# Six-axis arc welding robot arm

**Who it is for**
- Builders of welding cells, who buy through our dealers. They weld small frames and brackets in crowded fixtures, where a torch cable that catches on clamps stops the cell.
- It comes complete: arm, wire feeder, torch, and a pedestal for a track carriage.

**Targets**
- Payload 3 kg, its centre of mass up to 100 mm beyond the torch mount's face and 80 mm off its axis.
- Reach 1,434 mm, from the base's turning axis to the wrist's bending axis.
- Repeatability 0.1 mm.
- At least 180°/s at base, shoulder and elbow, 360°/s in forearm roll and wrist bend, 540°/s in torch turn.
- Travel: base ±150°, forearm roll ±135°, torch turn ±180°, wrist bend 200° in all. The controller may bar poses in which the arm would touch itself.
- Forearm at most 230 mm wide.
- At most 220 kg complete.
- The torch cable stays clear of fixtures.
- Every joint holds with the power off. Positions survive a power cut.
- Mechanical end stops at base, shoulder and elbow.
- A place on the turning part for a customer's accessory of up to 5 kg.

**Must fit**
- Carriage: four M12 threads, 410 × 384 mm.
- Robot foot: four M16 on a 260 mm square, 232 mm above the carriage.
- Torch: four M4 on a 56 mm circle, 42 mm spigot, 4 mm pin. Its 26 mm cable leaves the mount at the centre.
- Supply: 200 V three-phase, 1,500 W. Gas and air at 5 bar, in 10 and 12 mm hose.

**Surroundings**
- Indoors, in spatter, fume and grinding dust.

**Making it**
- 1,500 a year.
- We cast and machine metal. We have no die-casting or moulding tools, and fitters assemble by hand.

# The design

## What the reach costs in torque

The links are 150 mm forward to the shoulder, 614 mm to the elbow, then 640 mm along and 200 mm up to the wrist point. Stretched out, that is 150 + 614 + √(640² + 200²) = 1,434 mm.

Level and stretched, I estimate 19 kg of lower arm at 0.31 m from the shoulder, 28 kg of elbow and feeder at 0.68 m, 10 kg of forearm at 1.0 m, 3 kg of wrist at 1.37 m and the payload at 1.56 m. Together they ask about 430 N m of the shoulder and 105 N m of the elbow.

A parallel link could bring the elbow's motor down to the shoulder. That motor weighs 4.6 kg, so it would save 4.6 × 9.81 × 0.614 = 28 N m, and add a second link with its joints. The motor stays at the elbow, and there is no balancer.

## The torch cable goes through the arm

Outside the forearm, a 26 mm cable bent to five diameters stands off in a loop some 260 mm across, and roll winds it round the arm. That loop is what catches on clamps. So the cable runs through a hollow roll joint, between the prongs of an open forearm, and out through a hollow tool flange, with 42 mm clear.

The 200 mm rise carries the roll axis over the elbow's drive. The feeder stands behind the elbow, and its rolls send the wire straight to the torch connector on that axis.

## Turning the base round its harness

A motor on the base's axis would be simplest. It is 90 mm square and 168 mm long, and fills the place where the cables must rise. The base would then need an outside loop for at least 300° of turn. I set the motor 86 mm behind the axis, driving a 90-tooth centre gear with 25 teeth, and buy a hollow 35:1 cycloidal reducer. A 44 mm tube through it passes nine cables and hoses.

## Motor and reducer, joint by joint

- Base: 450 W at 126:1, 285 N m rated and 850 peak. The stretched arm's inertia is about 50 kg m².
- Shoulder: 850 W at 121:1, 520 N m rated against 430. The reducer is rated 600.
- Elbow: 450 W at 108:1, 240 N m against 105. The reducer is rated 245.
- Roll: 100 W at 80.8:1, 18 N m. The payload asks 3 × 9.81 × 0.279 = 8.2 N m at the worst wrist angle, and the wrist about 2.5 more.
- Bend: 100 W at 81.6:1, 17 N m against the same load.
- Torch turn: 100 W at 18.8:1, 5.3 N m against 3 × 9.81 × 0.08 = 2.4.

The reducers' own bearings carry the three main joints. A crossed roller bearing of 110 mm bore carries the roll.

## Five large castings and a wrist

At 1,500 a year and without dies, the links are sand cast with cores and milled. Base and turning head are iron, which is stiffer at the same wall and stays near the turning axis. Every casting beyond the shoulder is aluminium A356.

The lower arm is a closed box, 56 mm deep and about 110 mm wide at its narrowest, with 10 mm walls. The shoulder's 1,300 N m peak over a section modulus of some 73,000 mm³ gives 18 MPa there.

Twelve M10 screws hold it to its reducer. At 50 kN each, a bare head would press the aluminium with 50,000 / 106 = 470 MPa. A 5 mm steel ring under all twelve spreads this to about 130 MPa.

## Taking play out of the roll

A strain wave reducer beside the axis drives the hollow roll gear, 52 teeth to 84. Ordinary backlash here would show at the torch. The pinion is therefore split, and two springs twist its halves apart: 2 × 230 N × 24 mm × 84/52 = 17.8 N m at the roll axis, about the rated torque. The keyed half sits on a 1:10 taper, drawn up by one screw, so that friction carries the drive and the key only positions it.

## A wrist that leaves its middle free

A wrist motor is 115 mm long and the fork is 124 mm wide inside. With a motor on the bend axis there is no room for the cable; outside the prongs, the forearm would exceed 230 mm. Both motors lie crosswise under the cable, about 290 and 390 mm behind the wrist, and a 6 mm toothed belt runs down each prong. Over the belt covers the forearm is 208 mm wide.

The right belt drives a flat strain wave reducer for the bend. The left one drives a bevel pair and then a conical gear pair round the hollow output. The load is small enough to do without a reducer. Play in both pairs is set by shims.

## Stops, brakes and memory

Hardened 20 mm pins with rubber sleeves stop the three main joints at teach speed. The shoulder's is the worst: (1,300 + 430) / 0.115 m = 15 kN. The arm's lugs meet it 13 mm out from its boss, which bends the pin to about 250 MPa.

Every motor has a spring-applied brake and an absolute encoder. The backup battery in the base is changed with the control power on, so that the encoders keep their positions.

## Cables and hoses

In the base the harness lies in a slack loop between two rubber strain reliefs, which takes up the turning. Five lines go on up the arm, gripped on both sides of each loop at shoulder and elbow. They enter the elbow through an acetal spout, in the sector that the lower arm never sweeps. The wrist motors' four leads coil nearly three times round the torch cable's guide tube, and roll only tightens or loosens the coil.

## Pedestal and smaller pieces

The pedestal is welded from plate, and its 18 mm top is faced after welding. With the arm upright and the shoulder at its peak, 1,300 N m and some 1,500 N at 0.45 m make about 2,000 N m. Across the 260 mm foot that pulls roughly 4 kN on each of two M16 screws.

Sheet covers and brackets are laser-cut and, where needed, bent; the belt covers are cast; shafts and pivots are turned. Motors, reducers, bearings, belts, bevel gears, feeder and torch are bought.

## Building and servicing it

Base, reducer and head go together and onto the pedestal first, then the shoulder drive and lower arm. Elbow, wrist and forearm are built on the bench. The harness comes made up and is drawn in from the base, plugs first, before its slit rubbers are pressed home; it comes out the same way. Screwed covers give access to the belts, the wrist leads and the battery. Two M10 lifting eyes on the head carry the folded robot: DIN 580 rates them at 170 kg each up to 45°, against about 200 kg in all.

## Check against the brief

- Payload: met at every joint's rated torque, on estimated masses.
- Reach: met, 1,434 mm.
- Repeatability: to be tested. Play in the torch-turn gears may leave about 0.07 mm at the wire, most of the allowance. Above 18 N m the roll's springs give way.
- Speed: met at 220, 200, 220, 410, 410 and 610°/s. The roll and bend motors turn at up to 5,600 rpm for this, and all three 100 W motors are ordered for that speed.
- Travel: met, with ±170°, ±150°, ±200° and 225°. Some folded poses touch, among them the conduit rod against the head and the lower arm against the connector box. The controller has to bar them.
- Forearm width: met, 208 mm.
- Mass: not shown yet. The budget gives 186 kg and a sum over the pieces about 200 kg. That is only 9% under the 220 kg allowed, so the first complete robot must be weighed before release.
- Torch cable: inside the arm from the elbow forward. How far it bows out at full wrist bend is to be tested. The wire conduit and welding lead still hang behind the elbow.
- Holding without power: to be tested. The shoulder's brake must hold 430 / 121 = 3.6 N m.
- Positions through a power cut: met while the backup battery lasts, and it can be changed without losing them. The encoders draw 1 mA, or 24 mAh a day; the pack's capacity, and so its life, is still to be fixed.
- End stops: missed. The pins are limits at teach speed, 1° beyond the base's travel and 3° beyond the others'. The sleeves cushion a run-in at teach speed only; from working speed the controller must brake first. If it fails to, the stretched arm meets the base's pin with ½ × 50 × 3.84² = 370 J, the motor may push on with up to 850 N m, and someone may be standing just beyond its travel. Before release, buffers that absorb a run-in at full speed and payload must replace the sleeves on all three joints; the model still has the sleeves. The load on the pins is still to be worked out, and so is the buffers' stroke, which takes some travel; the base has 20° to spare each way.
- Accessory: met, on a 12 mm steel pad on the head. 5 kg weighs 49 N, and the pad's two spare M8 threads take class 8.8 screws good for some 20 kN each.
- Carriage, foot and torch fits: met, with M12 on 410 × 384 mm, M16 on 260 mm square, the foot at 232 mm, and M4 on 56 mm round a 42 mm bore with a 4 mm pin.
- Supply: 200 V met; 1,500 W to be tested. The motors' ratings add up to 2,050 W, and feeder and brakes take some 170 W more, so it depends on their not all working hard at once. The controller must cap the total draw; that cap, and what it costs in cycle time, has to be worked out.
- Gas and air: hose sizes met; flow at 5 bar to be tested.
- Spatter and dust: gears and belts are sealed or covered; the three large motors and the roll motor stand in the open, and their order must name a protection class; the life of the open torch cable is to be tested.

design.py (build123d, millimetres) builds the pieces and their assembly, and ends with product, the parts list, where each made piece names the folder of its shop programs. Its other words: bodies: what moves as one, the first standing still; joins: how the copies of a body hold; joints: a tree, each at 0 in the pose drawn; flexible: thin and springy; stops: copies that meet at the end of a range; couples: gears, screws, belts and cables; cables: drawn only; order: each copy with the way it comes from, and how far; show: about six seconds of the product at work; stands: false if it is held, hung or bolted down; mounted: what a wall, door or bench holds; yearly: how many are made in a year; spec: the ratings, loads, sizes and flows of such a product; drives: what moves each axis; tools: tool points with their payload; unit: two parts of one bought reducer or screw. Part 1 of 6:

FILE: design.py
"""Six-axis hollow-arm arc welding robot, 3 kg payload and 1434 mm reach, with feeder and torch, on its riser.

Every link has its own frame: x forward, y to the robot's left, z up. Round pieces stand on the z of their axis.
"""
import math
from functools import cache
from typing import NamedTuple

from build123d import *


CUT = Mode.SUBTRACT
LEAD = 0.5  # lead-in chamfer of seats, spigots and shaft ends
BREAK, ROUGH_BREAK = 0.5, 1  # of edges that a hand meets; the wider for long cast and plasma-cut outlines


def facing(way, x=0, y=0, z=0):
    """A frame at x, y, z whose z points the named way."""
    normal = [(-1 if way[0] == "-" else 1) * (way[1] == k) for k in "XYZ"]
    return Plane((x, y, z), x_dir=(0, 1, 0) if way[1] == "X" else (1, 0, 0), z_dir=normal).location


def up(z):
    return facing("+Z", z=z)


def down(z):
    return facing("-Z", z=z)


def polar(r, angle):
    return r * math.cos(math.radians(angle)), r * math.sin(math.radians(angle))


def circle_of(count, d, start=0):
    return [polar(d / 2, start + 360 * k / count) for k in range(count)]


def grid(width, height, u=0, v=0):
    return [(u + a * width / 2, v + b * height / 2) for a, b in ((1, 1), (-1, 1), (-1, -1), (1, -1))]


def oblong(u0, u1, v0, v1, r=0):
    return [(u0, v0, r), (u1, v0, r), (u1, v1, r), (u0, v1, r)]


def seen_from_left(spots):
    """Spots given as x, z, in the coordinates of a face that looks along +y."""
    return [(x, -z) for x, z in spots]


class Holes(NamedTuple):
    """Equal holes in a face. kind: drill (through), blind, tap, ream, sink (flat floor) or countersink (the mouth of a hole made before)."""
    face: Location
    spots: list
    d: float
    depth: float
    kind: str = "drill"

    def on(self, frame):
        return self._replace(face=frame * self.face)

    def entry(self, below=0, width=BREAK):
        """Countersinks where they enter the metal, so far below the face."""
        return Holes(self.face * up(-below), self.spots, self.d, width, "countersink")

    def exit(self, below):
        return Holes(self.face * down(-below), [(u, -v) for u, v in self.spots], self.d, BREAK, "countersink")


class Seat(NamedTuple):
    """A stepped bore: (diameter, depth from the face), widest first."""
    face: Location
    steps: list
    lead_in: float = LEAD


class Bolts(NamedTuple):
    """A screwed joint. The face is that of the tapped piece; the heads bear grip above it."""
    face: Location
    spots: list
    m: int
    length: int
    grip: float

    def on(self, frame):
        return self._replace(face=frame * self.face)

    def tapped(self, depth=None):
        return Holes(self.face, self.spots, self.m, depth or math.ceil(self.length - self.grip + 1.5 * PITCH[self.m]), "tap")

    def clear(self):
        return Holes(self.face * Pos(Z=self.grip), self.spots, CLEARANCE[self.m], self.grip)

    def sunk(self, thickness):
        return Holes(self.face * Pos(Z=thickness), self.spots, COUNTERBORE[self.m], thickness - self.grip, "sink")


class Dowels(NamedTuple):
    """Pins that are pressed so deep into a face. diamond: the diameter of a relieved head, which only clocks what a spigot at the face's origin centres."""
    face: Location
    spots: list
    d: int
    length: int
    depth: float
    diamond: int = 0

    def tight(self):
        return Holes(self.face, self.spots, self.d, self.depth, "ream")

    def mate(self):
        return Holes(self.face * down(0), [(u, -v) for u, v in self.spots], self.diamond or self.d, self.length - self.depth + 1, "ream")


class Tick(NamedTuple):
    """An engraved V line. Its bottom starts at the face's origin and runs along its x."""
    face: Location
    length: float


class Break(NamedTuple):
    """A chamfer round a flat face, on the edges whose middle lies above this z of the piece."""
    face: Location
    width: float = BREAK
    above: float = -math.inf

    def outline(self, skin):
        plane = Plane(self.face)
        return max((f for f in skin.filter_by(plane) if plane.contains(f.center(), 0.001)), key=lambda f: f.area).outer_wire()

    def takes(self, edge):
        return (edge @ 0.5).Z > self.above


class Plug(NamedTuple):
    """A keyed and latched plug: width, depth and length of its nose, and the height of its body."""
    width: float
    depth: float
    nose: float
    height: float
    rating: str


class Ring(NamedTuple):
    """A bearing, seal or collar, and where it starts along its axis."""
    bore: float
    d: float
    width: float
    at: float

    @property
    def end(self):
        return self.at + self.width


class Gear(NamedTuple):
    """Each tooth is thinned by the backlash. A conical gear's profile shift grows along z, at the cone's half angle."""
    module: float
    teeth: int
    at: float
    end: float
    backlash: float = 0.08
    shift: float = 0
    cone: float = 0

    @property
    def r(self):
        return self.module * self.teeth / 2

    @property
    def tip(self):
        return self.module * (self.teeth + 2)

    def shift_at(self, z):
        return self.shift + (z - (self.at + self.end) / 2) * math.tan(math.radians(self.cone)) / self.module

    def rim(self):
        """The blank's tip line, as (diameter, z), with a short land at the thick end."""
        thin, thick = (self.at, self.end) if self.cone > 0 else (self.end, self.at)
        land = thick - math.copysign(LEAD, self.cone)
        return sorted([(self.tip + 2 * self.module * self.shift_at(z), at) for z, at in ((thin, thin), (land, land), (land, thick))], key=lambda point: point[1])


class Cycloid(NamedTuple):
    """A cycloidal reducer: diameters, and the stations of output face, flange and inner end."""
    d: float
    spigot: float
    carrier: float
    bore: float
    o_ring: float
    output: float
    flange: float
    face: float
    end: float


def meshing(gear, mate, direction, turned=0):
    """The angle at which mate, lying in that direction, meshes with a gear turned so far."""
    return direction + 180 + 180 / mate.teeth + (direction - turned) * gear.teeth / mate.teeth


def stop_spot(direction, along, aside):
    """Where a buffer stands that meets the flank of a dog which points in that direction."""
    return tuple(Vector(along, aside).rotate(Axis.Z, direction))[:2]


def pitch_radius(teeth):
    return teeth * BELT_PITCH / math.tau


def motor_spot(belt_teeth, pulleys, drop):
    """Where a wrist motor lies, as x, z, when its belt is taut."""
    straight = (belt_teeth - sum(pulleys) / 2) * BELT_PITCH
    step = pitch_radius(pulleys[1]) - pitch_radius(pulleys[0])
    span = (straight + math.sqrt(straight ** 2 - 8 * step ** 2)) / 4
    return -math.sqrt(span ** 2 - drop ** 2), -drop


# ---- Standards and fits
PITCH = {3: 0.5, 4: 0.7, 5: 0.8, 6: 1, 8: 1.25, 10: 1.5, 12: 1.75, 16: 2}
CLEARANCE = {3: 3.4, 4: 4.5, 5: 5.5, 6: 6.6, 8: 9, 10: 11, 12: 13.5, 16: 18}
COUNTERBORE = {4: 8, 5: 10, 6: 11, 8: 15}
CAP_HEAD = {3: (5.5, 2.5), 4: (7, 3), 5: (8.5, 4), 6: (10, 5), 8: (13, 6), 10: (16, 8), 12: (18, 10), 16: (24, 14)}  # ISO 4762
WASHER = {5: Ring(5.3, 10, 1, 0), 12: Ring(13, 37, 3, 0), 16: Ring(17, 30, 3, 0)}  # ISO 7089, and a large one to ISO 7093
NUT = {10: (16, 8.4), 20: (24, 4), 22: (27, 4)}  # across flats, height: ISO 4032 M10, and thin nuts of 1 mm pitch
KEY = {4: (4, 2.5, 1.8), 5: (5, 3, 2.3), 8: (7, 4, 3.3)}  # DIN 6885, by width: height, depth in the shaft, depth in the hub
O_CORD, O_DEPTH, O_WIDTH, O_LEAD = 2, 1.5, 3, 1  # O-rings are squeezed by a quarter
SLIP = 0.04  # taken off a spigot or a shaft that slides into its bore
PRESS = 0.03  # interference of needle bearings and grooved pins
RING_PRESS = 0.015  # N7 round a bearing's outer ring
RUN = 0.1  # on the diameter, between the fixed and the turning part of a bought unit
ALLOY_PRESS = 0.025  # in aluminium beside the arc: still tight when 30 K warmer
DOWEL_PRESS = 0.012  # m6 in H7
DIAMOND_PLAY, DIAMOND_LAND, DIAMOND_WAIST = 0.02, 0.2, 0.8  # f6 over the lands; their width and the waist as shares of the diameter. The hole may lie 0.05 off along the radius
CLAMP_GAP = 0.3  # under a cap or flange, so that its screws bear on the bearing's ring alone
DRILL_POINT, DRAFT, CORE_DRAFT = 140, 1.5, 1
PLUG_THREAD, PLUG_LENGTH = 10, 10

# ---- Skeleton, and the pose
RISER_HEIGHT = 232
SHOULDER_X, SHOULDER_Z, LOWER_ARM, ELBOW_RISE, FOREARM, WRIST_OFFSET = 150, 450, 614, 200, 640, 30
TORCH_PASSAGE = 42  # clear, from the feeder to the tool flange
S_ANGLE, L_ANGLE, U_ANGLE, R_ANGLE, B_ANGLE = -87, -23, -49, -45, 30
S_RANGE, L_RANGE, U_RANGE = (-170, 170), (-90, 155), (-85, 190)
OVERRUN = 3  # degrees from the limits of L and U to their buffers
BUFFER = Ring(20, 26, 20, 0)  # a rubber sleeve on a hardened pin
STOP_BOSS_D, STOP_BOSS_Y = 38, -65
ZERO_MARK, ZERO_TICK = (20, 10, 1.5), (0.15, -3, 0.3)  # a screwed plate; width, start and depth of the line that runs to its edge and meets that of its mate
MARK_REACH = {"Zero mark": ZERO_MARK[1] / 2, "L pointer": 44, "R pointer": 17}  # from the screws to that edge
MARK_BOLTS = Bolts(up(0), [(-5.5, 0), (5.5, 0)], 3, 6, ZERO_MARK[2])

BASE = Pos(Z=RISER_HEIGHT)  # its connectors look along +y
HEAD = BASE * Rot(Z=S_ANGLE - 90)
ARM = HEAD * Pos(SHOULDER_X, 0, SHOULDER_Z) * Rot(Y=L_ANGLE)
ELBOW = ARM * Pos(Z=LOWER_ARM) * Rot(Y=-U_ANGLE)
FORE = ELBOW * Pos(FOREARM, 0, ELBOW_RISE) * Rot(X=R_ANGLE)
WRIST = FORE * Rot(Y=-B_ANGLE)
LEFT, RIGHT = facing("+Y"), facing("-Y")

# ---- Riser
RISER_WIDTH, RISER_DEPTH, RISER_WALL, RISER_TOP = 316, 310, 8, 18  # the top is faced after welding
RISER_FOOT = (460, 450, 15)
RISER_HOLE, RISER_HOLD_DOWNS = 200, grid(180, 180)  # the small holes hold the top while it is faced
RISER_WALL_HEIGHT = RISER_HEIGHT - RISER_TOP - RISER_FOOT[2]
RISER_FRONT = facing("-Y", y=RISER_WALL - RISER_DEPTH / 2, z=RISER_FOOT[2])
CARRIAGE_GRIP = RISER_FOOT[2] + WASHER[12].width
CARRIAGE_BOLTS = Bolts(up(0), grid(410, 384), 12, CARRIAGE_GRIP, CARRIAGE_GRIP)  # their ends in the track's carriage are left out with it
JACK_BOLTS = Bolts(up(RISER_FOOT[2]), grid(340, 376), 10, 45, 30)
HATCH_SIZE, HATCH_Z = (164, 64, 2), 36
HATCH_BOLTS = Bolts(up(RISER_WALL), grid(148, 48, v=HATCH_Z), 4, 8, HATCH_SIZE[2])
CANISTER_D, CANISTER_HEIGHT, CANISTER_SPOTS = 48, 96, [(-88, 152), (88, 152)]
CANISTER_BOLTS = Bolts(up(RISER_WALL), [(-31, 0), (31, 0)], 4, 8, 2)
CANISTER_STANDOFF = 34
TIE_MOUNT, TIE_MOUNT_BOLT = (21, 21, 6), Bolts(up(RISER_WALL), [(0, 190)], 4, 8, 2)

# ---- Base and S axis
FOOT, FOOT_THICK, FOOT_WAIST, FOOT_LOBE = 300, 20, 104, 98
COLUMN_D, COLUMN_TOP, COLUMN_ROOM, COLUMN_CEILING = 202, 108, 178, 84
DUCT = [(66, 50), (100, 160), (-100, 160), (-66, 50)]
BOX_WIDTH, BOX_FRONT, BOX_BACK, BOX_HEIGHT, BOX_WALL = 244, 150, 222, 150, 13
BOX_SIDE, BOX_OVERHANG = BOX_WIDTH / 2 + 4, (FOOT / 2 + 3, BOX_BACK)  # the box's lower edges, where they stand out over the riser
ANCHOR_SEAT = FOOT_THICK - 2
ANCHOR_BOLTS = Bolts(up(0), grid(260, 260), 16, 40, ANCHOR_SEAT + WASHER[16].width)
LOCATING_16, LOCATING_12 = [(132, -100), (132, 100)], [(102, -132)]
RISER_DOWELS = Dowels(up(0), LOCATING_16, 16, 32, 16)
S_STOP, STOP_DOG = Dowels(up(169), [(0, 128.5)], BUFFER.bore, 70, 50), 14  # meet at 171 degrees
STOP_POST, STOP_GROOVE = oblong(-34, 34, 106, 146, 18), (225, 289)  # 3 clear of the buffer on each side
BASE_DRAINS = circle_of(6, 160)  # also hold the casting on its fixture
DATUM_NOTCH = oblong(-28, 28, -140, -114, 6)
BASE_COVER = Ring(6, 202, 1.5, 5.5)  # the floor under the harness's loop, sunk above the mounting face, with a drain hole
BASE_COVER_BOLTS = Bolts(down(BASE_COVER.end), circle_of(4, 190, 45), 4, 8, BASE_COVER.width)
BASE_MARK = facing("+Z", 0, 171, BOX_HEIGHT + 5) * Rot(Z=180)
S_REDUCER = Cycloid(196, 160, 140, 65, 80, 103, 120, 142, 165)
S_OUTPUT_BOLTS = Bolts(down(S_REDUCER.output), circle_of(8, 108, 22.5), 10, 35, S_REDUCER.output - COLUMN_CEILING - 2)
S_CASE_BOLTS = Bolts(down(S_REDUCER.face), circle_of(16, 178, 11.25), 8, 35, S_REDUCER.face - S_REDUCER.flange)
S_GEAR, S_PINION = Gear(1.5, 90, 186, 200), Gear(1.5, 25, 185, 201)
S_GEAR_BORE = 60
S_GEAR_BOLTS = Bolts(up(S_GEAR.at), circle_of(6, 76), 5, 20, S_GEAR.end - S_GEAR.at)
S_MOTOR_AXIS, S_MOTOR_Z = Pos(X=-S_GEAR.r - S_PINION.r), 322
S_SEAL, TUBE_SEAL = Ring(42, 62, 8, 304), Ring(50, 65, 8, 106)
S_NEEDLE = Ring(S_SEAL.bore, 52, 20, 224)  # carries the input gear beside its teeth
S_GREASE_SPOT, GREASE_WAY, GREASE_O_RING = (38, 38), 6, 8  # fresh grease enters under the reducer and leaves above the gears
S_INLET_FACE = facing("+X", 98, S_GREASE_SPOT[1], 95)
TUBE_BORE, TUBE_FLANGE, TUBE_END, TUBE_SEAT = 44, 76, 98, 224
DUCT_WAY = (-52, 52, 14, COLUMN_CEILING - 2)
RELIEF_THICK, DUCT_RELIEF_Y = 10, 122  # between two rubber strain reliefs the harness lies in a slack loop round the column
TUBE_SOCKET = Ring(TUBE_BORE, 52, RELIEF_THICK - 1, TUBE_SEAT + 3)
TUBE_CLAMP = Ring(TUBE_BORE + 2, TUBE_FLANGE, 2, TUBE_SOCKET.end)
HARNESS = {  # diameter, place (x, y) in the cable tube, place (x, z) in the duct; all are rated for 360 degrees of twist a metre
    "S power": (7, (-11, 12), (-38, 30)), "S encoder": (5, (-3, 9), (-40, 58)), "L power": (8, (4, 15), (-10, 42)), "L encoder": (5, (13, 8), (-10, 58)),
    "power trunk": (11, (-6, -13), (-29, 43)), "encoder trunk": (8, (7, -14), (-26, 62)), "feeder": (6, (15, -4), (6, 68)), "gas": (10, (2, -1), (10, 52)), "air": (12, (-12, 0), (-16, 25)),
}
# The five lines that go up the arm are gripped at both ends of each loop: by a slit rubber bung at head and elbow, and by two lined saddles between
BUNG_LANES = {"power trunk": (7, 9), "encoder trunk": (-8, 11), "feeder": (-13, 0), "gas": (-4, -11), "air": (9, -8)}
ARM_LANES = {"power trunk": (5, 7.5), "encoder trunk": (-7, 6.5), "feeder": (-14, 14), "gas": (-1.5, 19.5), "air": (12.5, 19)}  # across the arm, and above it
BUNG_BORE = 42  # with the bung out, the bore passes the harness's largest plug
BUNG_SEAT = [(TUBE_SOCKET.d, TUBE_SOCKET.width), (BUNG_BORE, 18)]

PLATE_THICK = 5
CONNECTOR_FACE = facing("+Y", y=BOX_BACK, z=BOX_HEIGHT / 2)
PLATE_BOLTS = Bolts(up(0), [(u, v) for u in (-114, 0, 114) for v in (-68, 68)], 4, 12, PLATE_THICK)
HAN_SPOTS, HAN_CUTOUT, HAN_FLANGE = [(-60, 32), (-60, -32)], (66, 35), (93, 43, 4)  # size 10B bulkhead housings, 57 wide over the levers
HAN_BOLTS = Bolts(up(PLATE_THICK), grid(83, 32), 4, 8, HAN_FLANGE[2])
USER_SOCKET_SPOT, USER_SOCKET_D = (8, -42), 20
INLETS = {"gas": ((8, 0), 20), "air": ((8, 42), 22)}  # place and thread of the bulkhead unions
HAN_BACK, USER_SOCKET_BACK, INLET_BACK = 18, 14, 28
EARTH_BOLT = Bolts(up(PLATE_THICK), [(-103, 0)], 5, 6, WASHER[5].width)  # for the site's earth lead, on a pad left bare
BOND_BOLT = EARTH_BOLT._replace(face=down(0), spots=[(-66, 0)])  # inside, for the power cable's earth core
BASE_EARTH_BOLT = EARTH_BOLT._replace(face=facing("+Y", -90, BOX_FRONT + 15, 110), spots=[(0, 0)])
BATTERY_FACE, BATTERY_WINDOW, BATTERY_PLATE = Pos(68, 0, PLATE_THICK), (68, 106), (86, 122, 3)
BATTERY_PLATE_BOLTS = Bolts(up(0), grid(77, 100), 4, 8, BATTERY_PLATE[2])
BOARD_SIZE, BOARD_V, BOARD_STANDOFF = (60, 40, 1.6), -30, 8
BOARD_BOLTS = Bolts(up(0), grid(52, 32), 3, 6, BOARD_SIZE[2])
BATTERY_SIZE, BATTERY_V, FOAM_PAD = (50, 26, 15), 22, (14, 20, 3)
HOLDER_HEIGHT = BATTERY_SIZE[2] + FOAM_PAD[2] - 1  # squeezes the foam by a third
STRAP_BOLTS = Bolts(up(0), [(-22, 0), (22, 0)], 3, 4, 1)

# ---- Servo motors of S, L and U: 90 mm flange, 80 h7 pilot, 16 mm shaft with a 5 mm key
SERVO_SQUARE, SERVO_PILOT, SERVO_SHAFT, SERVO_SHAFT_LENGTH, SERVO_KEY = 90, 80, 16, 30, 5
SERVO_STACK, SERVO_ROTOR_D = {450: 104, 850: 134}, {450: 44, 850: 51}  # torque goes with the rotor's volume: 2.86 N m from 109 cm3, 5.39 from 208
BRAKE_D, BRAKE_LENGTH, ENCODER_D, ENCODER_LENGTH = 86, 34, 60, 30
SERVO_BOLTS = Bolts(up(0), circle_of(4, 100, 45), 6, 20, 11)
POWER_SOCKET, SIGNAL_SOCKET = facing("+Y", y=58, z=17), facing("+Y", y=44, z=BRAKE_LENGTH + 16)

# ---- Turning head and L axis
NECK_D, SKIRT_D, SKIRT_Z = 200, 302, (173, 190, 207)
TUB_FLOOR, TUB_TOP = 222, 292
S_MOTOR_PAD = (SERVO_SQUARE + 4, SERVO_SQUARE + 4, 10)
SIDE_WALL_FRONT, SIDE_WALL_TOP, SIDE_WALL_Y = 54, 380, (115, 130)
TUB_LOW = [(-62, -66, 20), (132, -66, 56), (132, SIDE_WALL_Y[1], 118), (-62, SIDE_WALL_Y[1], 16)]
TUB_HIGH = [(-62, -52, 20), (170, -52, 22), (170, SIDE_WALL_Y[1], 46), (-62, SIDE_WALL_Y[1], 16)]
TUB_ROOM = [[(-53, -52, 12), (128, -33, 14), (128, SIDE_WALL_Y[0], 90), (-53, SIDE_WALL_Y[0], 8)], [(-53, -42, 12), (161, -33, 8), (161, SIDE_WALL_Y[0], 34), (-53, SIDE_WALL_Y[0], 8)]]
SHOULDER_R, SHOULDER_RIM_Y, RIM, TOWER_FLOOR = 100, 42, 7, -28
TOWER = [(SHOULDER_X, SHOULDER_Z, SHOULDER_R), (62, 230, 12), (124, 230, 12)]
TOWER_SWEEP = [(SHOULDER_RIM_Y, 600), (SHOULDER_RIM_Y, 385, 90), (88, TUB_TOP - 3), (88, 200), (200, 200), (200, 600)]
SIDE_WING = [(-30, 222), (-30, SIDE_WALL_TOP), (-144, SIDE_WALL_TOP, 20), (-144, 264, 20), (-92, 262, 20)]
GUSSET = [(0, 204), (196, 204), (196, 300, 30), (0, 486)]
GUSSET_AT, GUSSET_TURN, GUSSET_THICK = (58, -34), 193, 12
PAD_FACE, PAD_SIZE = facing("+Y", -64, 138, 313), (100, 82, 12)
PAD_BOLTS = Bolts(up(0), grid(80, 62), 8, 25, PAD_SIZE[2])
PAD_SPARE_BOLTS = Bolts(up(PAD_SIZE[2]), [(9, -20), (0, 19)], 8, 12, 0)
PAD_DOWELS = [(40, -19), (-27, -10), (40, 19), (-40, 19)]
# Folded to L -70, U -85 and R 90, the robot's centre of mass lies under the line between its two lifting eyes. The second stands behind the S motor
EYE_FACES, EYE_TURNS, EYE_THREAD = [facing("+Z", 28, 115, 383), facing("+Z", -116, -68, 410)], (45, 20), 10
EYE_POST = 30
WALL_DIMPLE, TYPE_PAD = facing("+Y", 28, SIDE_WALL_Y[1], 346), oblong(2, 64, 270, 284, 2)
GUSSET_WAY, GUSSET_BOSS = facing("-Y", 2, -63, 322), 21
GUSSET_BUNG, GUSSET_BOLTS = GUSSET_WAY * up(-TUBE_SOCKET.width) * Rot(Z=215), Bolts(GUSSET_WAY, circle_of(3, 64), 4, 10, TUBE_CLAMP.width)
S_PLUG_FACE, S_VENT_FACE = S_MOTOR_AXIS * facing("-X", -48, 0, 256), facing("+Z", 0, 62, TUB_FLOOR)
HEAD_DRAINS, HEAD_TIE_HOLES = [(-36, 106), (-40, -125), (60, -116)], [(90, 318), (160, 310), (0, 405)]  # also hold the casting on its fixtures
MARK_TOP, MARK_Y, L_MARK_X = 584, (-39, -19), 10
MARK_BLOCK = [(SHOULDER_X + x, z, r) for x, z, r in ((-28, 540, 4), (30, 540, 0), (60, 524, 0), (60, 552, 3), (28, 552, 3), (28, MARK_TOP, 4), (-28, MARK_TOP, 4))]
SKIRT_LUG = [(-165, 158, 4), (-154, 158, 4), (-146, 178, 4), (-146, 188, 4), (-165, 188, 4)]
SKIRT_MARK, HEAD_MARK = facing("-X", SKIRT_LUG[0][0], 0, 166), facing("+Z", SHOULDER_X + L_MARK_X, sum(MARK_Y) / 2, MARK_TOP) * Rot(Z=180)
L_AXIS, L_MOTOR_Y = facing("+Y", SHOULDER_X, 0, SHOULDER_Z), 18
L_REDUCER = Cycloid(182, 148, 120, 22, 36, -75, -59, -45, -13)
L_CASE_BOLTS = Bolts(down(L_REDUCER.face), circle_of(16, 166, 11.25), 8, 30, L_REDUCER.face - L_REDUCER.flange)
HUB_WALL, SCREW_RING = 21, 5  # the output screws bear on the lower arm through steel rings
L_OUTPUT_BOLTS = Bolts(down(L_REDUCER.output), circle_of(12, 88), 10, 45, HUB_WALL + SCREW_RING)
L_DOWEL = Dowels(up(L_REDUCER.output), [(30, 0)], 8, 16, 8, diamond=8)
L_SEAL = Ring(28, 40, 7, 5)
L_PLUGS = [(10, -64), (-64, -10)]
BLANKING_BOLTS, OPEN_THREAD = Bolts(up(L_MOTOR_Y), [(-9, -78), (79, 0)], 4, 8, 0), (-27, -75)  # spare threads for harness clamps
TUBE_BOLTS = Bolts(up(TUBE_SEAT), GUSSET_BOLTS.spots, 4, 25, TUBE_CLAMP.end - TUBE_SEAT)

# ---- Lower arm
ARM_INNER, ARM_OUTER, ARM_HUB_Y, ARM_WALL = -88, -144, -70, 10
ARM_OUTLINE = [(-6, 0, 80), (660, 170, -600), (0, LOWER_ARM, 58), (-202, 520, -150), (-657, 420, -600), (105, 84, 200)]
ARM_PARTING = (ARM_INNER + ARM_OUTER) / 2
ARM_RIBS = (205, 410)
ARM_BOSSES = [(40, 168), (-66, 180), (39, 408), (-38, 394)]
ARM_PADS, ARM_PAD = (152, LOWER_ARM - 112), (44, 20, 12)
ARM_MARK = facing("+Y", L_MARK_X, ARM_INNER + ARM_PAD[2], ARM_PADS[0])
U_GAUGE_R, U_GAUGE_PIN = 108, (8, 6)  # U is at zero when a stepped pin goes through the elbow's lug into the upper pad
L_STOP_DIRECTION, DOG_REACH, DOG_WIDTH = 262, 115, 24  # two lugs on the hub meet the buffer under the L axis
L_DOGS = [L_STOP_DIRECTION + limit + way * (OVERRUN + math.degrees(math.asin((DOG_WIDTH - 2 + BUFFER.d) / 2 / DOG_REACH))) for limit, way in zip(L_RANGE, (-1, 1))]
L_STOP = Dowels(facing("-Y", SHOULDER_X, STOP_BOSS_Y, SHOULDER_Z), [polar(DOG_REACH, L_STOP_DIRECTION)], BUFFER.bore, 50, 30)
L_STOP_LUG = [(*stop_spot(L_STOP_DIRECTION, DOG_REACH, aside), STOP_BOSS_D / 2) for aside in (-16, 16)]  # long along the dogs' path, so that the iron backs the pin both ways
HUB_SEAT = down(L_REDUCER.output - HUB_WALL)  # its plug feeds the reducer from the output side
L_CAP, U_CAP = (116, 138), (88, 106)  # opening and cap
CAP_THICK = 1.5
GUARD_Z, GUARD_SIZE = 315, (250, 40, 26)  # harness guard
GUARD_FACE = facing("-Y", 10, ARM_OUTER, GUARD_Z)
GUARD_BOLTS = Bolts(up(0), grid(68, 210), 5, 10, 2)
SADDLE_ROOM, SADDLE_SPOTS = (44, 28), [(0, -150), (0, 150)]
SADDLE_BOLTS = Bolts(up(0), [(-30, 0), (30, 0)], 5, 10, 3)
ARM_EARTH_BOLT = BASE_EARTH_BOLT._replace(face=GUARD_FACE * Pos(34, -196))

# ---- Elbow casing and U axis
U_REDUCER = Cycloid(136, 108, 90, 22, 36, -75, -58, -45, -15)
U_CASE_BOLTS = Bolts(down(U_REDUCER.face), circle_of(12, 123, 15), 6, 25, U_REDUCER.face - U_REDUCER.flange)
U_OUTPUT_BOLTS = Bolts(down(U_REDUCER.output), circle_of(9, 62), 8, 40, HUB_WALL + SCREW_RING)
U_DOWEL = Dowels(up(U_REDUCER.output), [polar(39, 20)], 6, 12, 6)
U_STOPS = L_STOP._replace(face=facing("-Y", y=STOP_BOSS_Y), length=45, depth=25,  # they meet the flanks of the lower arm's upper pad
                           spots=[stop_spot(-90 - limit - way * OVERRUN, LOWER_ARM - ARM_PADS[1], -way * (ARM_PAD[0] + BUFFER.d) / 2) for limit, way in zip(U_RANGE, (-1, 1))])
U_STOP_ROOT = (58, 70)  # where the back stop's boss joins the casing
U_MOTOR_Y, ELBOW_R, ELBOW_SIDE = L_MOTOR_Y, 73, 86
ELBOW_OUTLINE = [(0, 0, ELBOW_R), (108, 26, 38), (136, 104, 10), (78, 104, 10), (59, 82, -9)]
JUNCTION, JUNCTION_FLOOR = [(84, 10, 6), (110, 28, 24), (128, 56, 6), (84, 56, 6)], U_REDUCER.face + 13  # the room in which the harness branches
JUNCTION_COVER = [(72, -20, 3), (140, 4, 26), (140, 76, 4), (46, 76, 3), (72, 34, 70)]
JUNCTION_PAD, JUNCTION_FACE = [*JUNCTION_COVER[:2], (140, 75, 4), (72, 75, 3)], ELBOW_SIDE + 1.5
JUNCTION_BOLTS = Bolts(facing("+Y", y=JUNCTION_FACE), seen_from_left([(126, 70), (79, -9)]), 4, 10, 1.5)
GASKET_THICK, REBATE_WIDTH, REBATE_DEPTH = 3, 4, 2  # the cover lies on the milled pad and squeezes the foam by a third
# Cables and hoses cross the plane of the lower arm inside a spout, midway between the U stops, where the arm never comes
HARNESS_INLET, SPOUT_FLANGE, SPOUT_D, SPOUT_LENGTH = facing("-Y", 112, U_REDUCER.face, 86), 68, 49, 105
SPOUT_BOLTS = Bolts(up(0), circle_of(3, 60, 60), 4, 12, 6)
OUTLET, OUTLET_X = (-17, 23, 78, 106), 68  # a window in the back wall, as y and z, which a slit rubber block closes round the leads
OUTLET_LANES = {"gas": (-1, 98), "air": (13, 97), "feeder": (-12, 85), "R encoder": (-3.5, 83), "R power": (2.5, 86), "U encoder": (9, 84), "U power": (17, 85)}
BRANCHES = {"U power": 7, "U encoder": 5, "R power": 4, "R encoder": 4, "Wrist power": 6, "Wrist encoder": 6}  # of the two trunks, with their diameters
PLUGS = {  # no power plug fits an encoder's socket, nor the other way round
    "Motor power plug": Plug(10, 7, 8, 12, "6 ways at 3 mm pitch, 250 V 5 A"), "Motor encoder plug": Plug(12, 4.5, 5, 12, "10 ways at 2 mm pitch, 50 V 2 A"),
    "Wrist power plug": Plug(19, 7, 8, 12, "12 ways at 3 mm pitch, 250 V 5 A"), "Wrist encoder plug": Plug(21, 4.5, 5, 12, "20 ways at 2 mm pitch, 50 V 2 A"),
}
SHELF, SHELF_Y = oblong(125, 136, 28, 64, 3), (54, 68)  # holds the wrist's two sockets just under the cover, a finger's width apart
SOCKET_PLATE = [(93, 8.5, 3), (110, 28, 22.5), (129, 56, 3.8), (93, 57.5, 3)]
SOCKET_BOLTS = Bolts(facing("+Y", y=SHELF_Y[1]), seen_from_left([(128.5, 33), (128.5, 55)]), 4, 8, 2)
SOCKET_SPOTS = dict(zip(("power", "encoder"), seen_from_left([(109, 21), (109, 45)])))
SOCKET_WALL, SOCKET_CATCH, SOCKET_FLANGE, SOCKET_BACK = 1.5, 1.8, 2, 14
U_PLUG_FACE = facing("-X", -ELBOW_R - 4.5, -6)
BRACKET_LUG, BRACKET_Y = [(-98, 82, 8), (-98, 52, 14), (-62, -10), (-20, 60), (-28, 82, 8)], 42
MARK_LUG, MARK_LUG_THICK, MARK_LUG_FACE = oblong(-17, 17, -120, -60, 10), 18, facing("+Y", 0, U_REDUCER.face + 28, -U_GAUGE_R)

# ---- R axis: stations are the elbow's x
R_AXIS = facing("+X", z=ELBOW_RISE)
R_BACK, R_FRONT = 66, 156
R_HOUSING = [(0, R_BACK), (148, R_BACK), (148, 93, 3), (138, 93), (138, 100), (164, 100, 4), (164, R_FRONT), (0, R_FRONT)]
R_BEARING, R_FRONT_SEAL, R_BACK_SEAL = Ring(110, 142, 16, 138), Ring(130, 142, 7, 159), Ring(110, 122, 6, 98)
R_GEAR, R_PINION, R_SPLIT = Gear(1.5, 84, 108, 129), Gear(1.5, 52, 108, 120), Gear(1.5, 52, 120, 129)
R_FLANGE, R_BORE, R_PILOT, R_GEAR_BORE, R_SHAFT_END, R_SLEEVE_END, R_CHAMBER = 176, 58, 62, 88, 134, 94, 116
R_CAP_BOLTS = Bolts(up(R_FRONT), circle_of(10, 153), 4, 20, R_FRONT_SEAL.end - R_FRONT)
R_GEAR_BOLTS = Bolts(down(R_SHAFT_END), circle_of(8, 99), 4, 45, R_SHAFT_END - R_SLEEVE_END - 4.5)  # sunk, clear of the leads
FOREARM_BOLTS = Bolts(down(R_FLANGE), circle_of(5, 75, 90), 6, 55, R_FLANGE - R_SHAFT_END)
FOREARM_DOWEL = Dowels(up(R_FLANGE), [(0, 38)], 6, 12, 6)
R_MARK, R_CAP_MARK = Pos(0, 53.5, R_FLANGE), Pos(0, 76, R_FRONT_SEAL.end) * Rot(Z=180)
BACK_COVER_BOLTS = Bolts(down(R_BACK), [polar(66, 87 + 46 * k) for k in range(7)], 4, 10, 1.5)
POD_DIRECTION, POD_D, POD_FRONT, POD_ROOM = -45, 100, 148, Ring(0, 87, 26.5, 106)
POD_SPOT = polar(R_GEAR.r + R_PINION.r, POD_DIRECTION)
POD_OUTLINE = [(*POD_SPOT, POD_D / 2), (0, 0, POD_D / 2 + 2)]
POD_AXIS = R_AXIS * Pos(*POD_SPOT)
POD_PLUG_FACE = facing("+Y", 119, 127, ELBOW_RISE + POD_SPOT[1])
R_VENT_FACE, R_VENT_SUNK = facing("-Y", 119, -78, ELBOW_RISE), 4
POD_BACK_BEARING, POD_FRONT_BEARING = Ring(30, 47, 9, 95), Ring(25, 42, 9, 132)
CIRCLIP, CIRCLIP_GROOVE = Ring(40.7, 49.5, 1.75, POD_BACK_BEARING.at - 1.75), 1.85  # DIN 472
SHAFT_GROOVE, SHAFT_CIRCLIP = Ring(28.6, POD_BACK_BEARING.bore, 1.6, POD_BACK_BEARING.end), 1.5  # DIN 471: holds the pinion shaft against the flexspline's pull
POD_COLLAR = Ring(25, 30, 14, R_SPLIT.at - 2)  # pressed into the pinion, it keeps the split gear on
POD_KEY = (8, 18)  # its slot; the key has square ends and fills the straight part
# A screw draws the pinion up a 1:10 taper, through washer, front bearing and collar. At 8 kN friction holds 75 N m without play; the peak is 33
POD_TAPER_D, POD_TAPER = 27, 0.1
POD_DRAW_BOLT = Bolts(up(POD_FRONT_BEARING.end - 3.5), [(0, 0)], 6, 16, 2.5)
POD_CAP, POD_FLOAT = Ring(29, 32, 5, POD_FRONT - 5), 0.5  # through its port a mandrel holds the pinion in line for the shaft
SPLIT_WEB, SPLIT_DISH, SPRING_OFFSET, SPRING_SPAN = 4, 67, 24, 30
SPLIT_PLAY = 0.2  # end play of the loose half under the collar
SPRING_WIRE, SPRING_D, SPRING_BODY = 2, 10, 18
LOCK_SPOT = polar(28, POD_DIRECTION)  # an M4 screw holds the wound halves in line until they mesh, and comes out by the port before it
LOCK_PORT = POD_AXIS * Pos(*LOCK_SPOT, POD_FRONT)
PINION_TURN = meshing(R_GEAR, R_PINION, POD_DIRECTION, R_ANGLE)
R_SPLINE, R_CUP_END = Ring(51, 70, 8, 62), 88  # strain wave set, size 20
R_SPLINE_BOLTS = Bolts(down(R_SPLINE.end), circle_of(8, 62, 22.5), 3, 16, R_SPLINE.width)
R_CUP_BOLTS = Bolts(down(R_CUP_END), circle_of(6, 21), 4, 10, 3)
R_MOTOR_X, R_MOTOR_SEAL = 32, Ring(18, 30, 7, 39)
R_BASE_BOLTS = Bolts(down(R_BACK), circle_of(4, 84), 5, 35, 25)
R_MOTOR_BOLTS = Bolts(down(R_MOTOR_X), circle_of(4, 70, 45), 5, 16, 7)
R_MOTOR_SIZE = (60, 74, 50)  # square, length, pilot
MOTOR_BASE_TURN, MOTOR_BASE_PLUG = -22, facing("+X", POD_D / 2 - 2, 0, 56)  # the plug greases the strain wave set, between two screws
SMALL_SHAFT, SMALL_SHAFT_LENGTH, SMALL_FLAT = 8, 25, 3.5
R_SHAFT_TIP = R_MOTOR_X + SMALL_SHAFT_LENGTH
R_GENERATOR_BOLT = Bolts(up(R_SHAFT_TIP), [(0, 0)], 3, 16, R_SPLINE.end - 0.5 - R_SHAFT_TIP)

# ---- The leads of B and T pass R as a slack coil round the torch cable's guide tube, held at both ends
GUIDE_TUBE, GUIDE_SEAT = Ring(TORCH_PASSAGE, 45, 256, R_BACK - 2), 50  # the seat of its bush in the back cover, and of its grommet in the bulkhead
GUIDE_BUSH = Ring(GUIDE_TUBE.d + 0.3, GUIDE_SEAT, 16, R_BACK - BACK_COVER_BOLTS.grip - 2)
BUSH_CATCH, BUSH_BARB, BUSH_PLAY = (9, 4, 1), 0.6, 0.2  # length, width and thickness of its three catches, which spring out behind the cover
WRIST_LEAD_D, LEAD_SLOT, LEAD_RELIEF_Z = 4, (79, 94, -32, 8), 126
LEAD_SPOTS = [(x, y) for y in (-24, -18) for x in (83.5, 89.5)]
COIL_RADII, COIL_PITCH, COIL_QUARTERS = (33, 28), 11, 10  # two layers of two leads
TIED_SPOTS, LEAD_TIES = [polar((GUIDE_TUBE.d + WRIST_LEAD_D) / 2, 270 + 10 * k) for k in (-1.5, -0.5, 0.5, 1.5)], (150, 206)

# ---- Wire feeder and conduit rod
FEEDER_X, FEEDER_HALF, FEEDER_Z, FEEDER_INLET = (-132, 28), 38, (104, 212), 172
FEEDER_PORTS = [(4, 126, 24), (24, 148, 14), (-24, 148, 10), (14, 200, 9)]  # welding current, control, two spare nipples: y, z, diameter
FEEDER_PORT_LENGTH, COUPLING_END, FEEDER_PLUG = 16, 112, Ring(FEEDER_PORTS[1][2], 19, 34, -10)
COUPLING_STUD = Ring(0, 12, 10, 8)  # M12 x 1, in the feeder's wire inlet
CONTROL_PORT = facing("-X", FEEDER_X[0] - FEEDER_PORT_LENGTH, *FEEDER_PORTS[1][:2])
WIRE_PORT = facing("-X", FEEDER_X[0], 0, FEEDER_INLET)
WIRE_LINE, FEED_ROLLS = Pos(FEEDER_X[0] + 14, 0, FEEDER_INLET) * Rot(Y=-10), (36, 80)  # the wire rises straight through both pairs of rolls, from the inlet's guide to the torch connector's on the R axis
VALVE_X, VALVE_Y, VALVE_Z = (-124, -90), -64, (66, 124)  # valve block
UNION_FACES = {hose: facing("+X", VALVE_X[1], (VALVE_Y - FEEDER_HALF) / 2, z) for hose, z in (("gas", 100), ("air", 78))}
UNION_THREAD, UNION_PITCH, UNION_HEIGHT = 13.2, 25.4 / 19, 20  # G1/4
FEEDER_COVER_BOLTS = Bolts(up(FEEDER_Z[1] - 2), [(-106, -25), (5, -25)], 3, 8, 2)
BRACKET_THICK, BRACKET_X, BRACKET_EDGE = 4, (-114, -24), 2 - FEEDER_HALF
BRACKET_WEB = [(-24, 76, 4), (-60, 52, 6), (-92, 52, 6), (-114, 78, 6)]
BRACKET_BOLTS = Bolts(facing("+Y", y=BRACKET_Y), seen_from_left([(-52, 70), (-86, 70)]), 6, 16, BRACKET_THICK)
FEEDER_INSULATOR, INSULATING_BUSH = 3, Ring(5.2, 7, 1.5, 0)  # a plate and four collared bushes keep welding current out of the arm
BRACKET_TOP = FEEDER_Z[0] - FEEDER_INSULATOR
FEEDER_BOLTS = Bolts(down(FEEDER_Z[0]), grid(60, 24, -70, 12), 5, 16, FEEDER_INSULATOR + BRACKET_THICK + INSULATING_BUSH.width)
BUSH_HOLES = FEEDER_BOLTS.clear()._replace(d=INSULATING_BUSH.d + 0.2)
ROD_FACE, ROD_PLATE = facing("+Z", 104, 0, 285), (70, 44, 6)
ROD_BOLTS = Bolts(up(0), [(-24, 0), (24, 0)], 6, 14, ROD_PLATE[2])
ROD_D, ROD_BEND_R = 12, 30
ROD_START = (122, 14, ROD_FACE.position.Z + ROD_PLATE[2] + ROD_D / 2)  # left of its screws, where its tip passes beside the head's mark block
ROD_RUNS = [(60, 11), (250, 17), (325, 0)]  # straight length, then the bend downward

# ---- Forearm: its origin is the wrist point
FORK_IN, FORK_FLOOR, FORK_HUB, FORK_OUT, COVER_OUT, FORK_WALL = 62, 69, 73, 84, 104, 5
PRONG = [(0, 0, 47), (-304, 188, -200), (-406, -56, 44), (-258, 50, 150)]
SPINE_BACK, SPINE_TOP, BULKHEAD, TROUGH_FLOOR, BAY_FRONT = -450, 46, -325, -26, -240
SPINE_WIDTHS = [(-54, 80), (SPINE_TOP + 1, 68.5)]
SPINE = [(SPINE_BACK, -52), (-250, -40), (-62, 8), (-62, 29), (-135, 28, 200), (-232, 16, 200), (BULKHEAD, SPINE_TOP - 4), (BULKHEAD, SPINE_TOP), (SPINE_BACK, SPINE_TOP)]
BRIDGE_X, BRIDGE_UNDER, BULKHEAD_WALL = (-136, -92), 19, 14
SIDE_RIB = (6, 1.5)  # down each flank at the bulkhead: width and height

NECK_END, FORE_NECK_D = R_FLANGE - FOREARM, 91
TOP_COVER_FACE, TOP_COVER = facing("+Z", -387, 0, SPINE_TOP), (122, 136, 2)
TOP_COVER_BOLTS = Bolts(up(0), [(u, v) for u in (-38, -3, 32) for v in (-62, 62)], 4, 10, TOP_COVER[2])
STRIP_U, STRIP_SIZE = 55, (12, 136, 2)
STRIP_BOLTS = Bolts(up(0), [(STRIP_U, v) for v in (-62, -19, 19, 62)], 4, 10, TOP_COVER[2] + STRIP_SIZE[2])
COVER_SPOTS = [(42.5, 0), (-55, 31.5), (-155, 10.5), (-256, -11), (-346, -16.5), (-426, -22), (-346, -95.5), (-255, -95.5), (-150, -76), (-45, -53)]
COVER_BOLTS = {side: Bolts(up(FORK_OUT), [(x, -side * z) for x, z in COVER_SPOTS], 4, 16, 9) for side in (1, -1)}
BELT_PITCH, BELT_WIDTH, BELT_BACK, BELT_CORD, BELT_AT = 4.5, 6, 1.1, 0.38, 86.2  # S4.5M
B_PULLEYS, T_PULLEYS = (20, 32), (16, 44)
B_MOTOR, T_MOTOR = motor_spot(158, B_PULLEYS, 58), motor_spot(207, T_PULLEYS, 66)
B_MOTOR_AXIS, T_MOTOR_AXIS = facing("-Y", B_MOTOR[0], 0, B_MOTOR[1]), facing("+Y", T_MOTOR[0], 0, T_MOTOR[1])
PULLEY_AT, PULLEY_TEETH_AT, PULLEY_END, GROOVE = 83.5, 85.5, 93, (3.1, 1.8)
PULLEY_HUB, SET_SCREW_AT = Ring(SMALL_SHAFT, 18, 7, 76.5), 80
FLYWHEEL = Ring(PULLEY_HUB.d, 40, 7, PULLEY_HUB.at)
PULLEY_SHAFT, PULLEY_KEY = 12, (4, 12)  # its slot, which runs out of the shaft's end
PULLEY_RIM, END_WASHER = 2, Ring(4.5, 18, 1.5, PULLEY_END)  # each pulley has a turned flange inside and a screwed one outside
END_BOLT = Bolts(up(END_WASHER.at - 0.5), [(0, 0)], 4, 10, END_WASHER.width + 0.5)
MOTOR_END_BOLT = Bolts(up(PULLEY_END), [(0, 0)], 3, 6, END_WASHER.width)
WRIST_MOTOR_SIZE, MOTOR_PLATE, MOTOR_PLATE_AT, BELT_TAKE_UP = (40, 115, 30), (76, 46, 3), 68, 1.5
WRIST_MOTOR_BOLTS = Bolts(up(0), circle_of(2, 46, 45), 4, 8, MOTOR_PLATE[2])
MOTOR_PLATE_BOLTS = Bolts(up(MOTOR_PLATE_AT), grid(60, 22), 4, 10, MOTOR_PLATE[2])

# ---- B axis: stations count to the right of the forearm's middle
CHEEK_IN, CHEEK_OUT, CHEEK_PARTING = 21, 60, -29
B_BEARING, B_SPLINE, B_CUP_END = Ring(60, 78, 10, 50), Ring(51, 70, 6, 33), 48  # flat strain wave set, size 20
B_INPUT_BEARINGS = [Ring(15, 28, 7, 56), Ring(15, 28, 7, 71)]
B_HOUSING_D, B_HOUSING_FLANGE, B_SHAFT_END = 36, Ring(0, 58, 5, FORK_HUB), 38
B_GENERATOR_HUB = Ring(SMALL_SHAFT, 14, 13, 31)
B_DRAW_BOLT = Bolts(up(B_SHAFT_END), [(0, 0)], 4, 60, END_WASHER.end - B_SHAFT_END)  # clamps pulley, hollow shaft and wave generator
B_SPLINE_BOLTS = Bolts(up(B_SPLINE.at), circle_of(8, 62), 3, 12, B_SPLINE.width)
B_CUP_SPOTS = circle_of(10, 24)
B_CUP_DOWELS = Dowels(down(B_CUP_END), B_CUP_SPOTS[:1], 5, 7, 4, diamond=4)  # its thicker shank is shut in between the hole's floor and the cup
B_CUP_BOLTS = Bolts(down(B_CUP_END), [spot for spot in B_CUP_SPOTS if spot not in B_CUP_DOWELS.spots], 4, 8, 3)  # by friction alone they hold 70 N m, against a peak of 39
B_HOUSING_BOLTS = Bolts(up(FORK_IN), circle_of(6, 48), 4, 25, B_HOUSING_FLANGE.end - FORK_IN)
B_PIVOT_DOWEL = Dowels(up(FORK_IN), [(0, 24)], 6, 18, 8)  # pins the pivot to the prong
B_INPUT_SHIM = (20, 28, 0.5)  # DIN 988, chosen to suit the prong's wall
B_SHIM = Ring(60.2, 66, 0.5, B_BEARING.end)  # chosen 0.2 over the wrist's end play, so that the prongs preload both bearings with some 200 N; their spread is not drawn

# ---- T axis: input stations count to the left, the others along the wrist's z
T_PIVOT_BEARING, T_COLLAR = Ring(55, 72, 9, 64), Ring(55.1, 60, 4 + PRESS, CHEEK_OUT)  # the collar is ground to the measured ring, so that the pivot's screws nip it
T_INPUT_BEARING, T_INPUT_NEEDLE = Ring(20, 32, 7, 60), Ring(15, 28, 14, 68.5)  # both sealed on both sides and greased for life
T_PIVOT_SPIGOT, T_PIVOT_END = Ring(32, 38, 3, CHEEK_OUT - 3), T_INPUT_NEEDLE.end
T_PIVOT_BOLTS = Bolts(up(CHEEK_OUT), [polar(23, a) for a in (-30, 0, 30, 150, 180, 210)], 4, 25, 17.5)
RETAINER, RETAINER_FLAT = Ring(68, 85, 3, FORK_HUB), 37.5  # the flat clears the cover's front screw
RETAINER_FLOOR = RETAINER.at - CLAMP_GAP
RETAINER_BOLTS = Bolts(up(RETAINER_FLOOR), circle_of(5, 78, 36), 3, 10, RETAINER.end - RETAINER_FLOOR)
BEVEL_TEETH, BEVEL_FACE, BEVEL_FLATS, BEVEL_BACKLASH = (20, 30), 6, 6, 0.015  # module 1
# A conical pair: 0.1 more shim over the pinion takes 0.005 of play out. With the bevels, shimmed too, 0.07 is left at the wire's tip
T_GEAR = Gear(1, 82, -108, -99, backlash=0.01, shift=-0.3, cone=-4)  # 19:1 in all
T_PINION = T_GEAR._replace(teeth=18, shift=-T_GEAR.shift, cone=-T_GEAR.cone)
CONE_SHIM, BEVEL_SHIM = (12, 18, 1), (8, 14, 0.5)  # DIN 988, chosen at assembly
TRANSFER_Y = math.sqrt((T_GEAR.r + T_PINION.r) ** 2 - WRIST_OFFSET ** 2)
T_AXIS, TRANSFER_AXIS = Pos(X=WRIST_OFFSET), Pos(Y=TRANSFER_Y)
TRANSFER_BEARING, TRANSFER_NEEDLE = Ring(12, 24, 6, -26), Ring(12, 24, 13, -97)
TRANSFER_SPACER = Ring(12.2, 15, TRANSFER_BEARING.at - TRANSFER_NEEDLE.end, TRANSFER_NEEDLE.end)
BEVEL_SEAT = -7
BEVEL_BOLT = Bolts(up(BEVEL_SEAT - 1), [(0, 0)], 4, 10, 1 + END_WASHER.width)
BEVEL_PINION_FRONT, PINION_WASHER = TRANSFER_Y + 11, (10, 2.5)
BEVEL_PINION_BOLT = Bolts(down(BEVEL_PINION_FRONT + 0.5), [(0, 0)], 4, 8, 0.5 + PINION_WASHER[1])
WRIST_TOP, WRIST_FACE, WRIST_D, NOSE_END, NOSE_D, FLANGE_Z = 33, -112, 104, -144, 90, -156
WRIST_RING = [(0, WRIST_FACE), (WRIST_D / 2, WRIST_FACE), (WRIST_D / 2, -82, 90), (43, -40), (0, -40)]
WRIST_RIGHT = [(0, 0, 44), (14, -96, 12), (44, -96, 12), (94, -30, -50)]
WRIST_LEFT = [(-31, CHEEK_IN - 1, 12), (31, CHEEK_IN - 1, 12), (31.4, TRANSFER_Y), (31, CHEEK_OUT, 6), (-31, CHEEK_OUT, 6), (-31.4, TRANSFER_Y)]
WRIST_LID, WRIST_LID_BOLTS = (54, 36, 2), Bolts(up(WRIST_TOP), grid(43, 18), 3, 8, 2)
WRIST_PLUG = (6, 6)  # collared plugs, and the seat and depth of their ports
WRIST_PORTS = {"B grease inlet": (facing("+Z", 11, CHEEK_PARTING, 45), 24), "B grease outlet": (facing("+Z", -11, CHEEK_PARTING, 45), 24),
               "T grease inlet": (facing("-X", -32, TRANSFER_Y, 18), 18), "T grease outlet": (facing("+X", WRIST_OFFSET + WRIST_D / 2 + 1, 0, -103), 13)}
T_BEARINGS = [Ring(60, 78, 10, -125), Ring(60, 78, 10, -135)]  # back to back: the flange screws draw the inner rings together and preload the pair
T_UPPER_SEAL, T_LOWER_SEAL = Ring(60, 72, 6, -95), Ring(70, 82, 6, NOSE_END)
T_BEARING_COVER, T_BORE, T_SHAFT_Z = Ring(73, 88, 5.5, -115), TORCH_PASSAGE, (-137, -86)
NOSE_BOLTS = Bolts(down(WRIST_FACE), [polar(48, a) for a in (-75, -20, 35, 90, 145, 190)], 4, 16, 8)
FLANGE_BOLTS = Bolts(down(T_SHAFT_Z[0]), circle_of(4, 52), 4, 20, 13)
TOOL_BOLTS = Bolts(down(FLANGE_Z), circle_of(4, 56, 45), 4, 25, 18)  # tool flange: M4 on a 56 circle round a 42 passage
FLANGE_DOWEL = Dowels(down(T_SHAFT_Z[0]), [polar(26, 22.5)], 4, 10, 5, diamond=4)  # one H7 hole through the flange clocks it to the shaft, and the tool to it
TOOL_DOWEL = FLANGE_DOWEL._replace(face=down(FLANGE_Z), diamond=0)
FLANGE_D, CAST_TICK, FINE_TICK = 66, 1, 0.4  # B and T are zeroed by pairs of ticks, so deep in cast and in turned faces
INSULATOR_END, TORCH_MOUNT_END, TORCH_STRAIGHT, TORCH_BEND, TORCH_BEND_R, TORCH_TAIL, NOZZLE = -188, -222, 52, 40, 60, 22, 56


# ---- Features
def rounded(corners):
    """A face through corners (u, v) or (u, v, radius)."""
    points, ends = [Vector(*c[:2]) for c in corners], []
    for k, corner in enumerate(corners):
        here, r = points[k], corner[2] if len(corner) > 2 else 0
        a, b = (points[k - 1] - here).normalized(), (points[(k + 1) % len(points)] - here).normalized()
        half = math.radians(a.get_angle(b)) / 2
        back = r / math.tan(half)
        ends.append([here + a * back, here + (a + b).normalized() * (r / math.sin(half) - r), here + b * back] if r else [here])
    return closed(ends)


def closed(stretches):
    """A face of three-point arcs and single points, joined by lines."""
    edges = []
    for this, following in zip(stretches, stretches[1:] + stretches[:1]):
        if len(this) == 3:
            edges.append(Edge.make_three_point_arc(*this))
        if (Vector(this[-1]) - Vector(following[0])).length > 1e-6:
            edges.append(Edge.make_line(this[-1], following[0]))
    return Face(Wire(edges))


def tangent_angle(a, b):
    """The direction of the outward normal of the tangent from circle a to circle b."""
    du, dv = b[0] - a[0], b[1] - a[1]
    return math.degrees(math.atan2(dv, du) - math.acos((a[2] - b[2]) / math.hypot(du, dv)))


def wrapped(circles, inset=0):
    """The face inside a band laid anticlockwise round circles (u, v, radius); a negative radius is a hollow."""
    arcs = []
    for k, (u, v, r) in enumerate(circles):
        start, end = tangent_angle(circles[k - 1], circles[k]), tangent_angle(circles[k], circles[(k + 1) % len(circles)])
        turn = (end - start) % 360 if r > 0 else -((start - end) % 360)
        arcs.append([Vector(u, v) + polar(r - inset, start + turn * t) for t in (0, 0.5, 1)])
    return closed(arcs)


def panel(width, height, r=0):
    return rounded(oblong(-width / 2, width / 2, -height / 2, height / 2, r))


def disc(d, u=0, v=0):
    return Face(Wire.make_circle(d / 2, Plane((u, v, 0))))


def prism(shape, start, end, frame=Location(), edge=0, mode=Mode.ADD):
    """Extrudes an outline along the frame's z. edge: the radius round both ends, or (start, end)."""
    face = rounded(shape) if isinstance(shape, list) else shape
    solid = extrude(Pos(Z=start) * face, end - start, dir=(0, 0, 1), mode=Mode.PRIVATE).solid()
    for level, r in zip((start, end), edge if isinstance(edge, tuple) else (edge, edge)):
        if r:
            solid = solid.fillet(r, solid.edges().filter_by_position(Axis.Z, level - 0.001, level + 0.001))
    add(frame * solid, mode=mode)


def across(shape, y0, y1, edge=0, mode=Mode.ADD):
    """Extrudes a side outline (x, z) from y0 to y1."""
    prism(shape, -y1, -y0, RIGHT, edge[::-1] if isinstance(edge, tuple) else edge, mode)


def drafted(shape, start, end, frame=Location(), edge=0, mode=Mode.ADD, angle=DRAFT):
    """Extrudes an outline away from the mould's parting, with draft, and rounds its far edge."""
    face, height = rounded(shape) if isinstance(shape, list) else shape, abs(end - start)
    solid = Solid.extrude(face, (0, 0, height))
    solid = solid.draft(solid.faces().filter_by(Plane.XY, reverse=True), Plane.XY, angle)
    if edge:
        solid = solid.fillet(edge, solid.edges().group_by(Axis.Z)[-1])
    add(frame * Pos(Z=start) * (solid if end > start else solid.mirror(Plane.XY)), mode=mode)


def chamfered(profile):
    """(radius, z) of a profile of (diameter, z) or (diameter, z, chamfer)."""
    points, out = [Vector(p[0] / 2, p[1]) for p in profile], []
    for k, here in enumerate(points):
        neighbours = (points[k - 1], points[(k + 1) % len(points)])
        out += [here + (n - here).normalized() * profile[k][2] for n in neighbours] if len(profile[k]) > 2 else [here]
    return [(p.X, p.Y) for p in out]


def parted(shape, y0, parting, y1, edge=(0, 0), mode=Mode.ADD):
    """A side outline (x, z) that holds at the cores' parting, with draft from there to y0 and to y1."""
    for end, r in zip((y0, y1), edge):
        if end != parting:
            drafted(shape, -parting, -end, RIGHT, r, mode, CORE_DRAFT)


def turned(profile, frame=Location(), mode=Mode.ADD):
    """Revolves a profile about the frame's z."""
    add(frame * revolve(Plane.XZ * rounded(chamfered(profile)), Axis.Z, mode=Mode.PRIVATE), mode=mode)
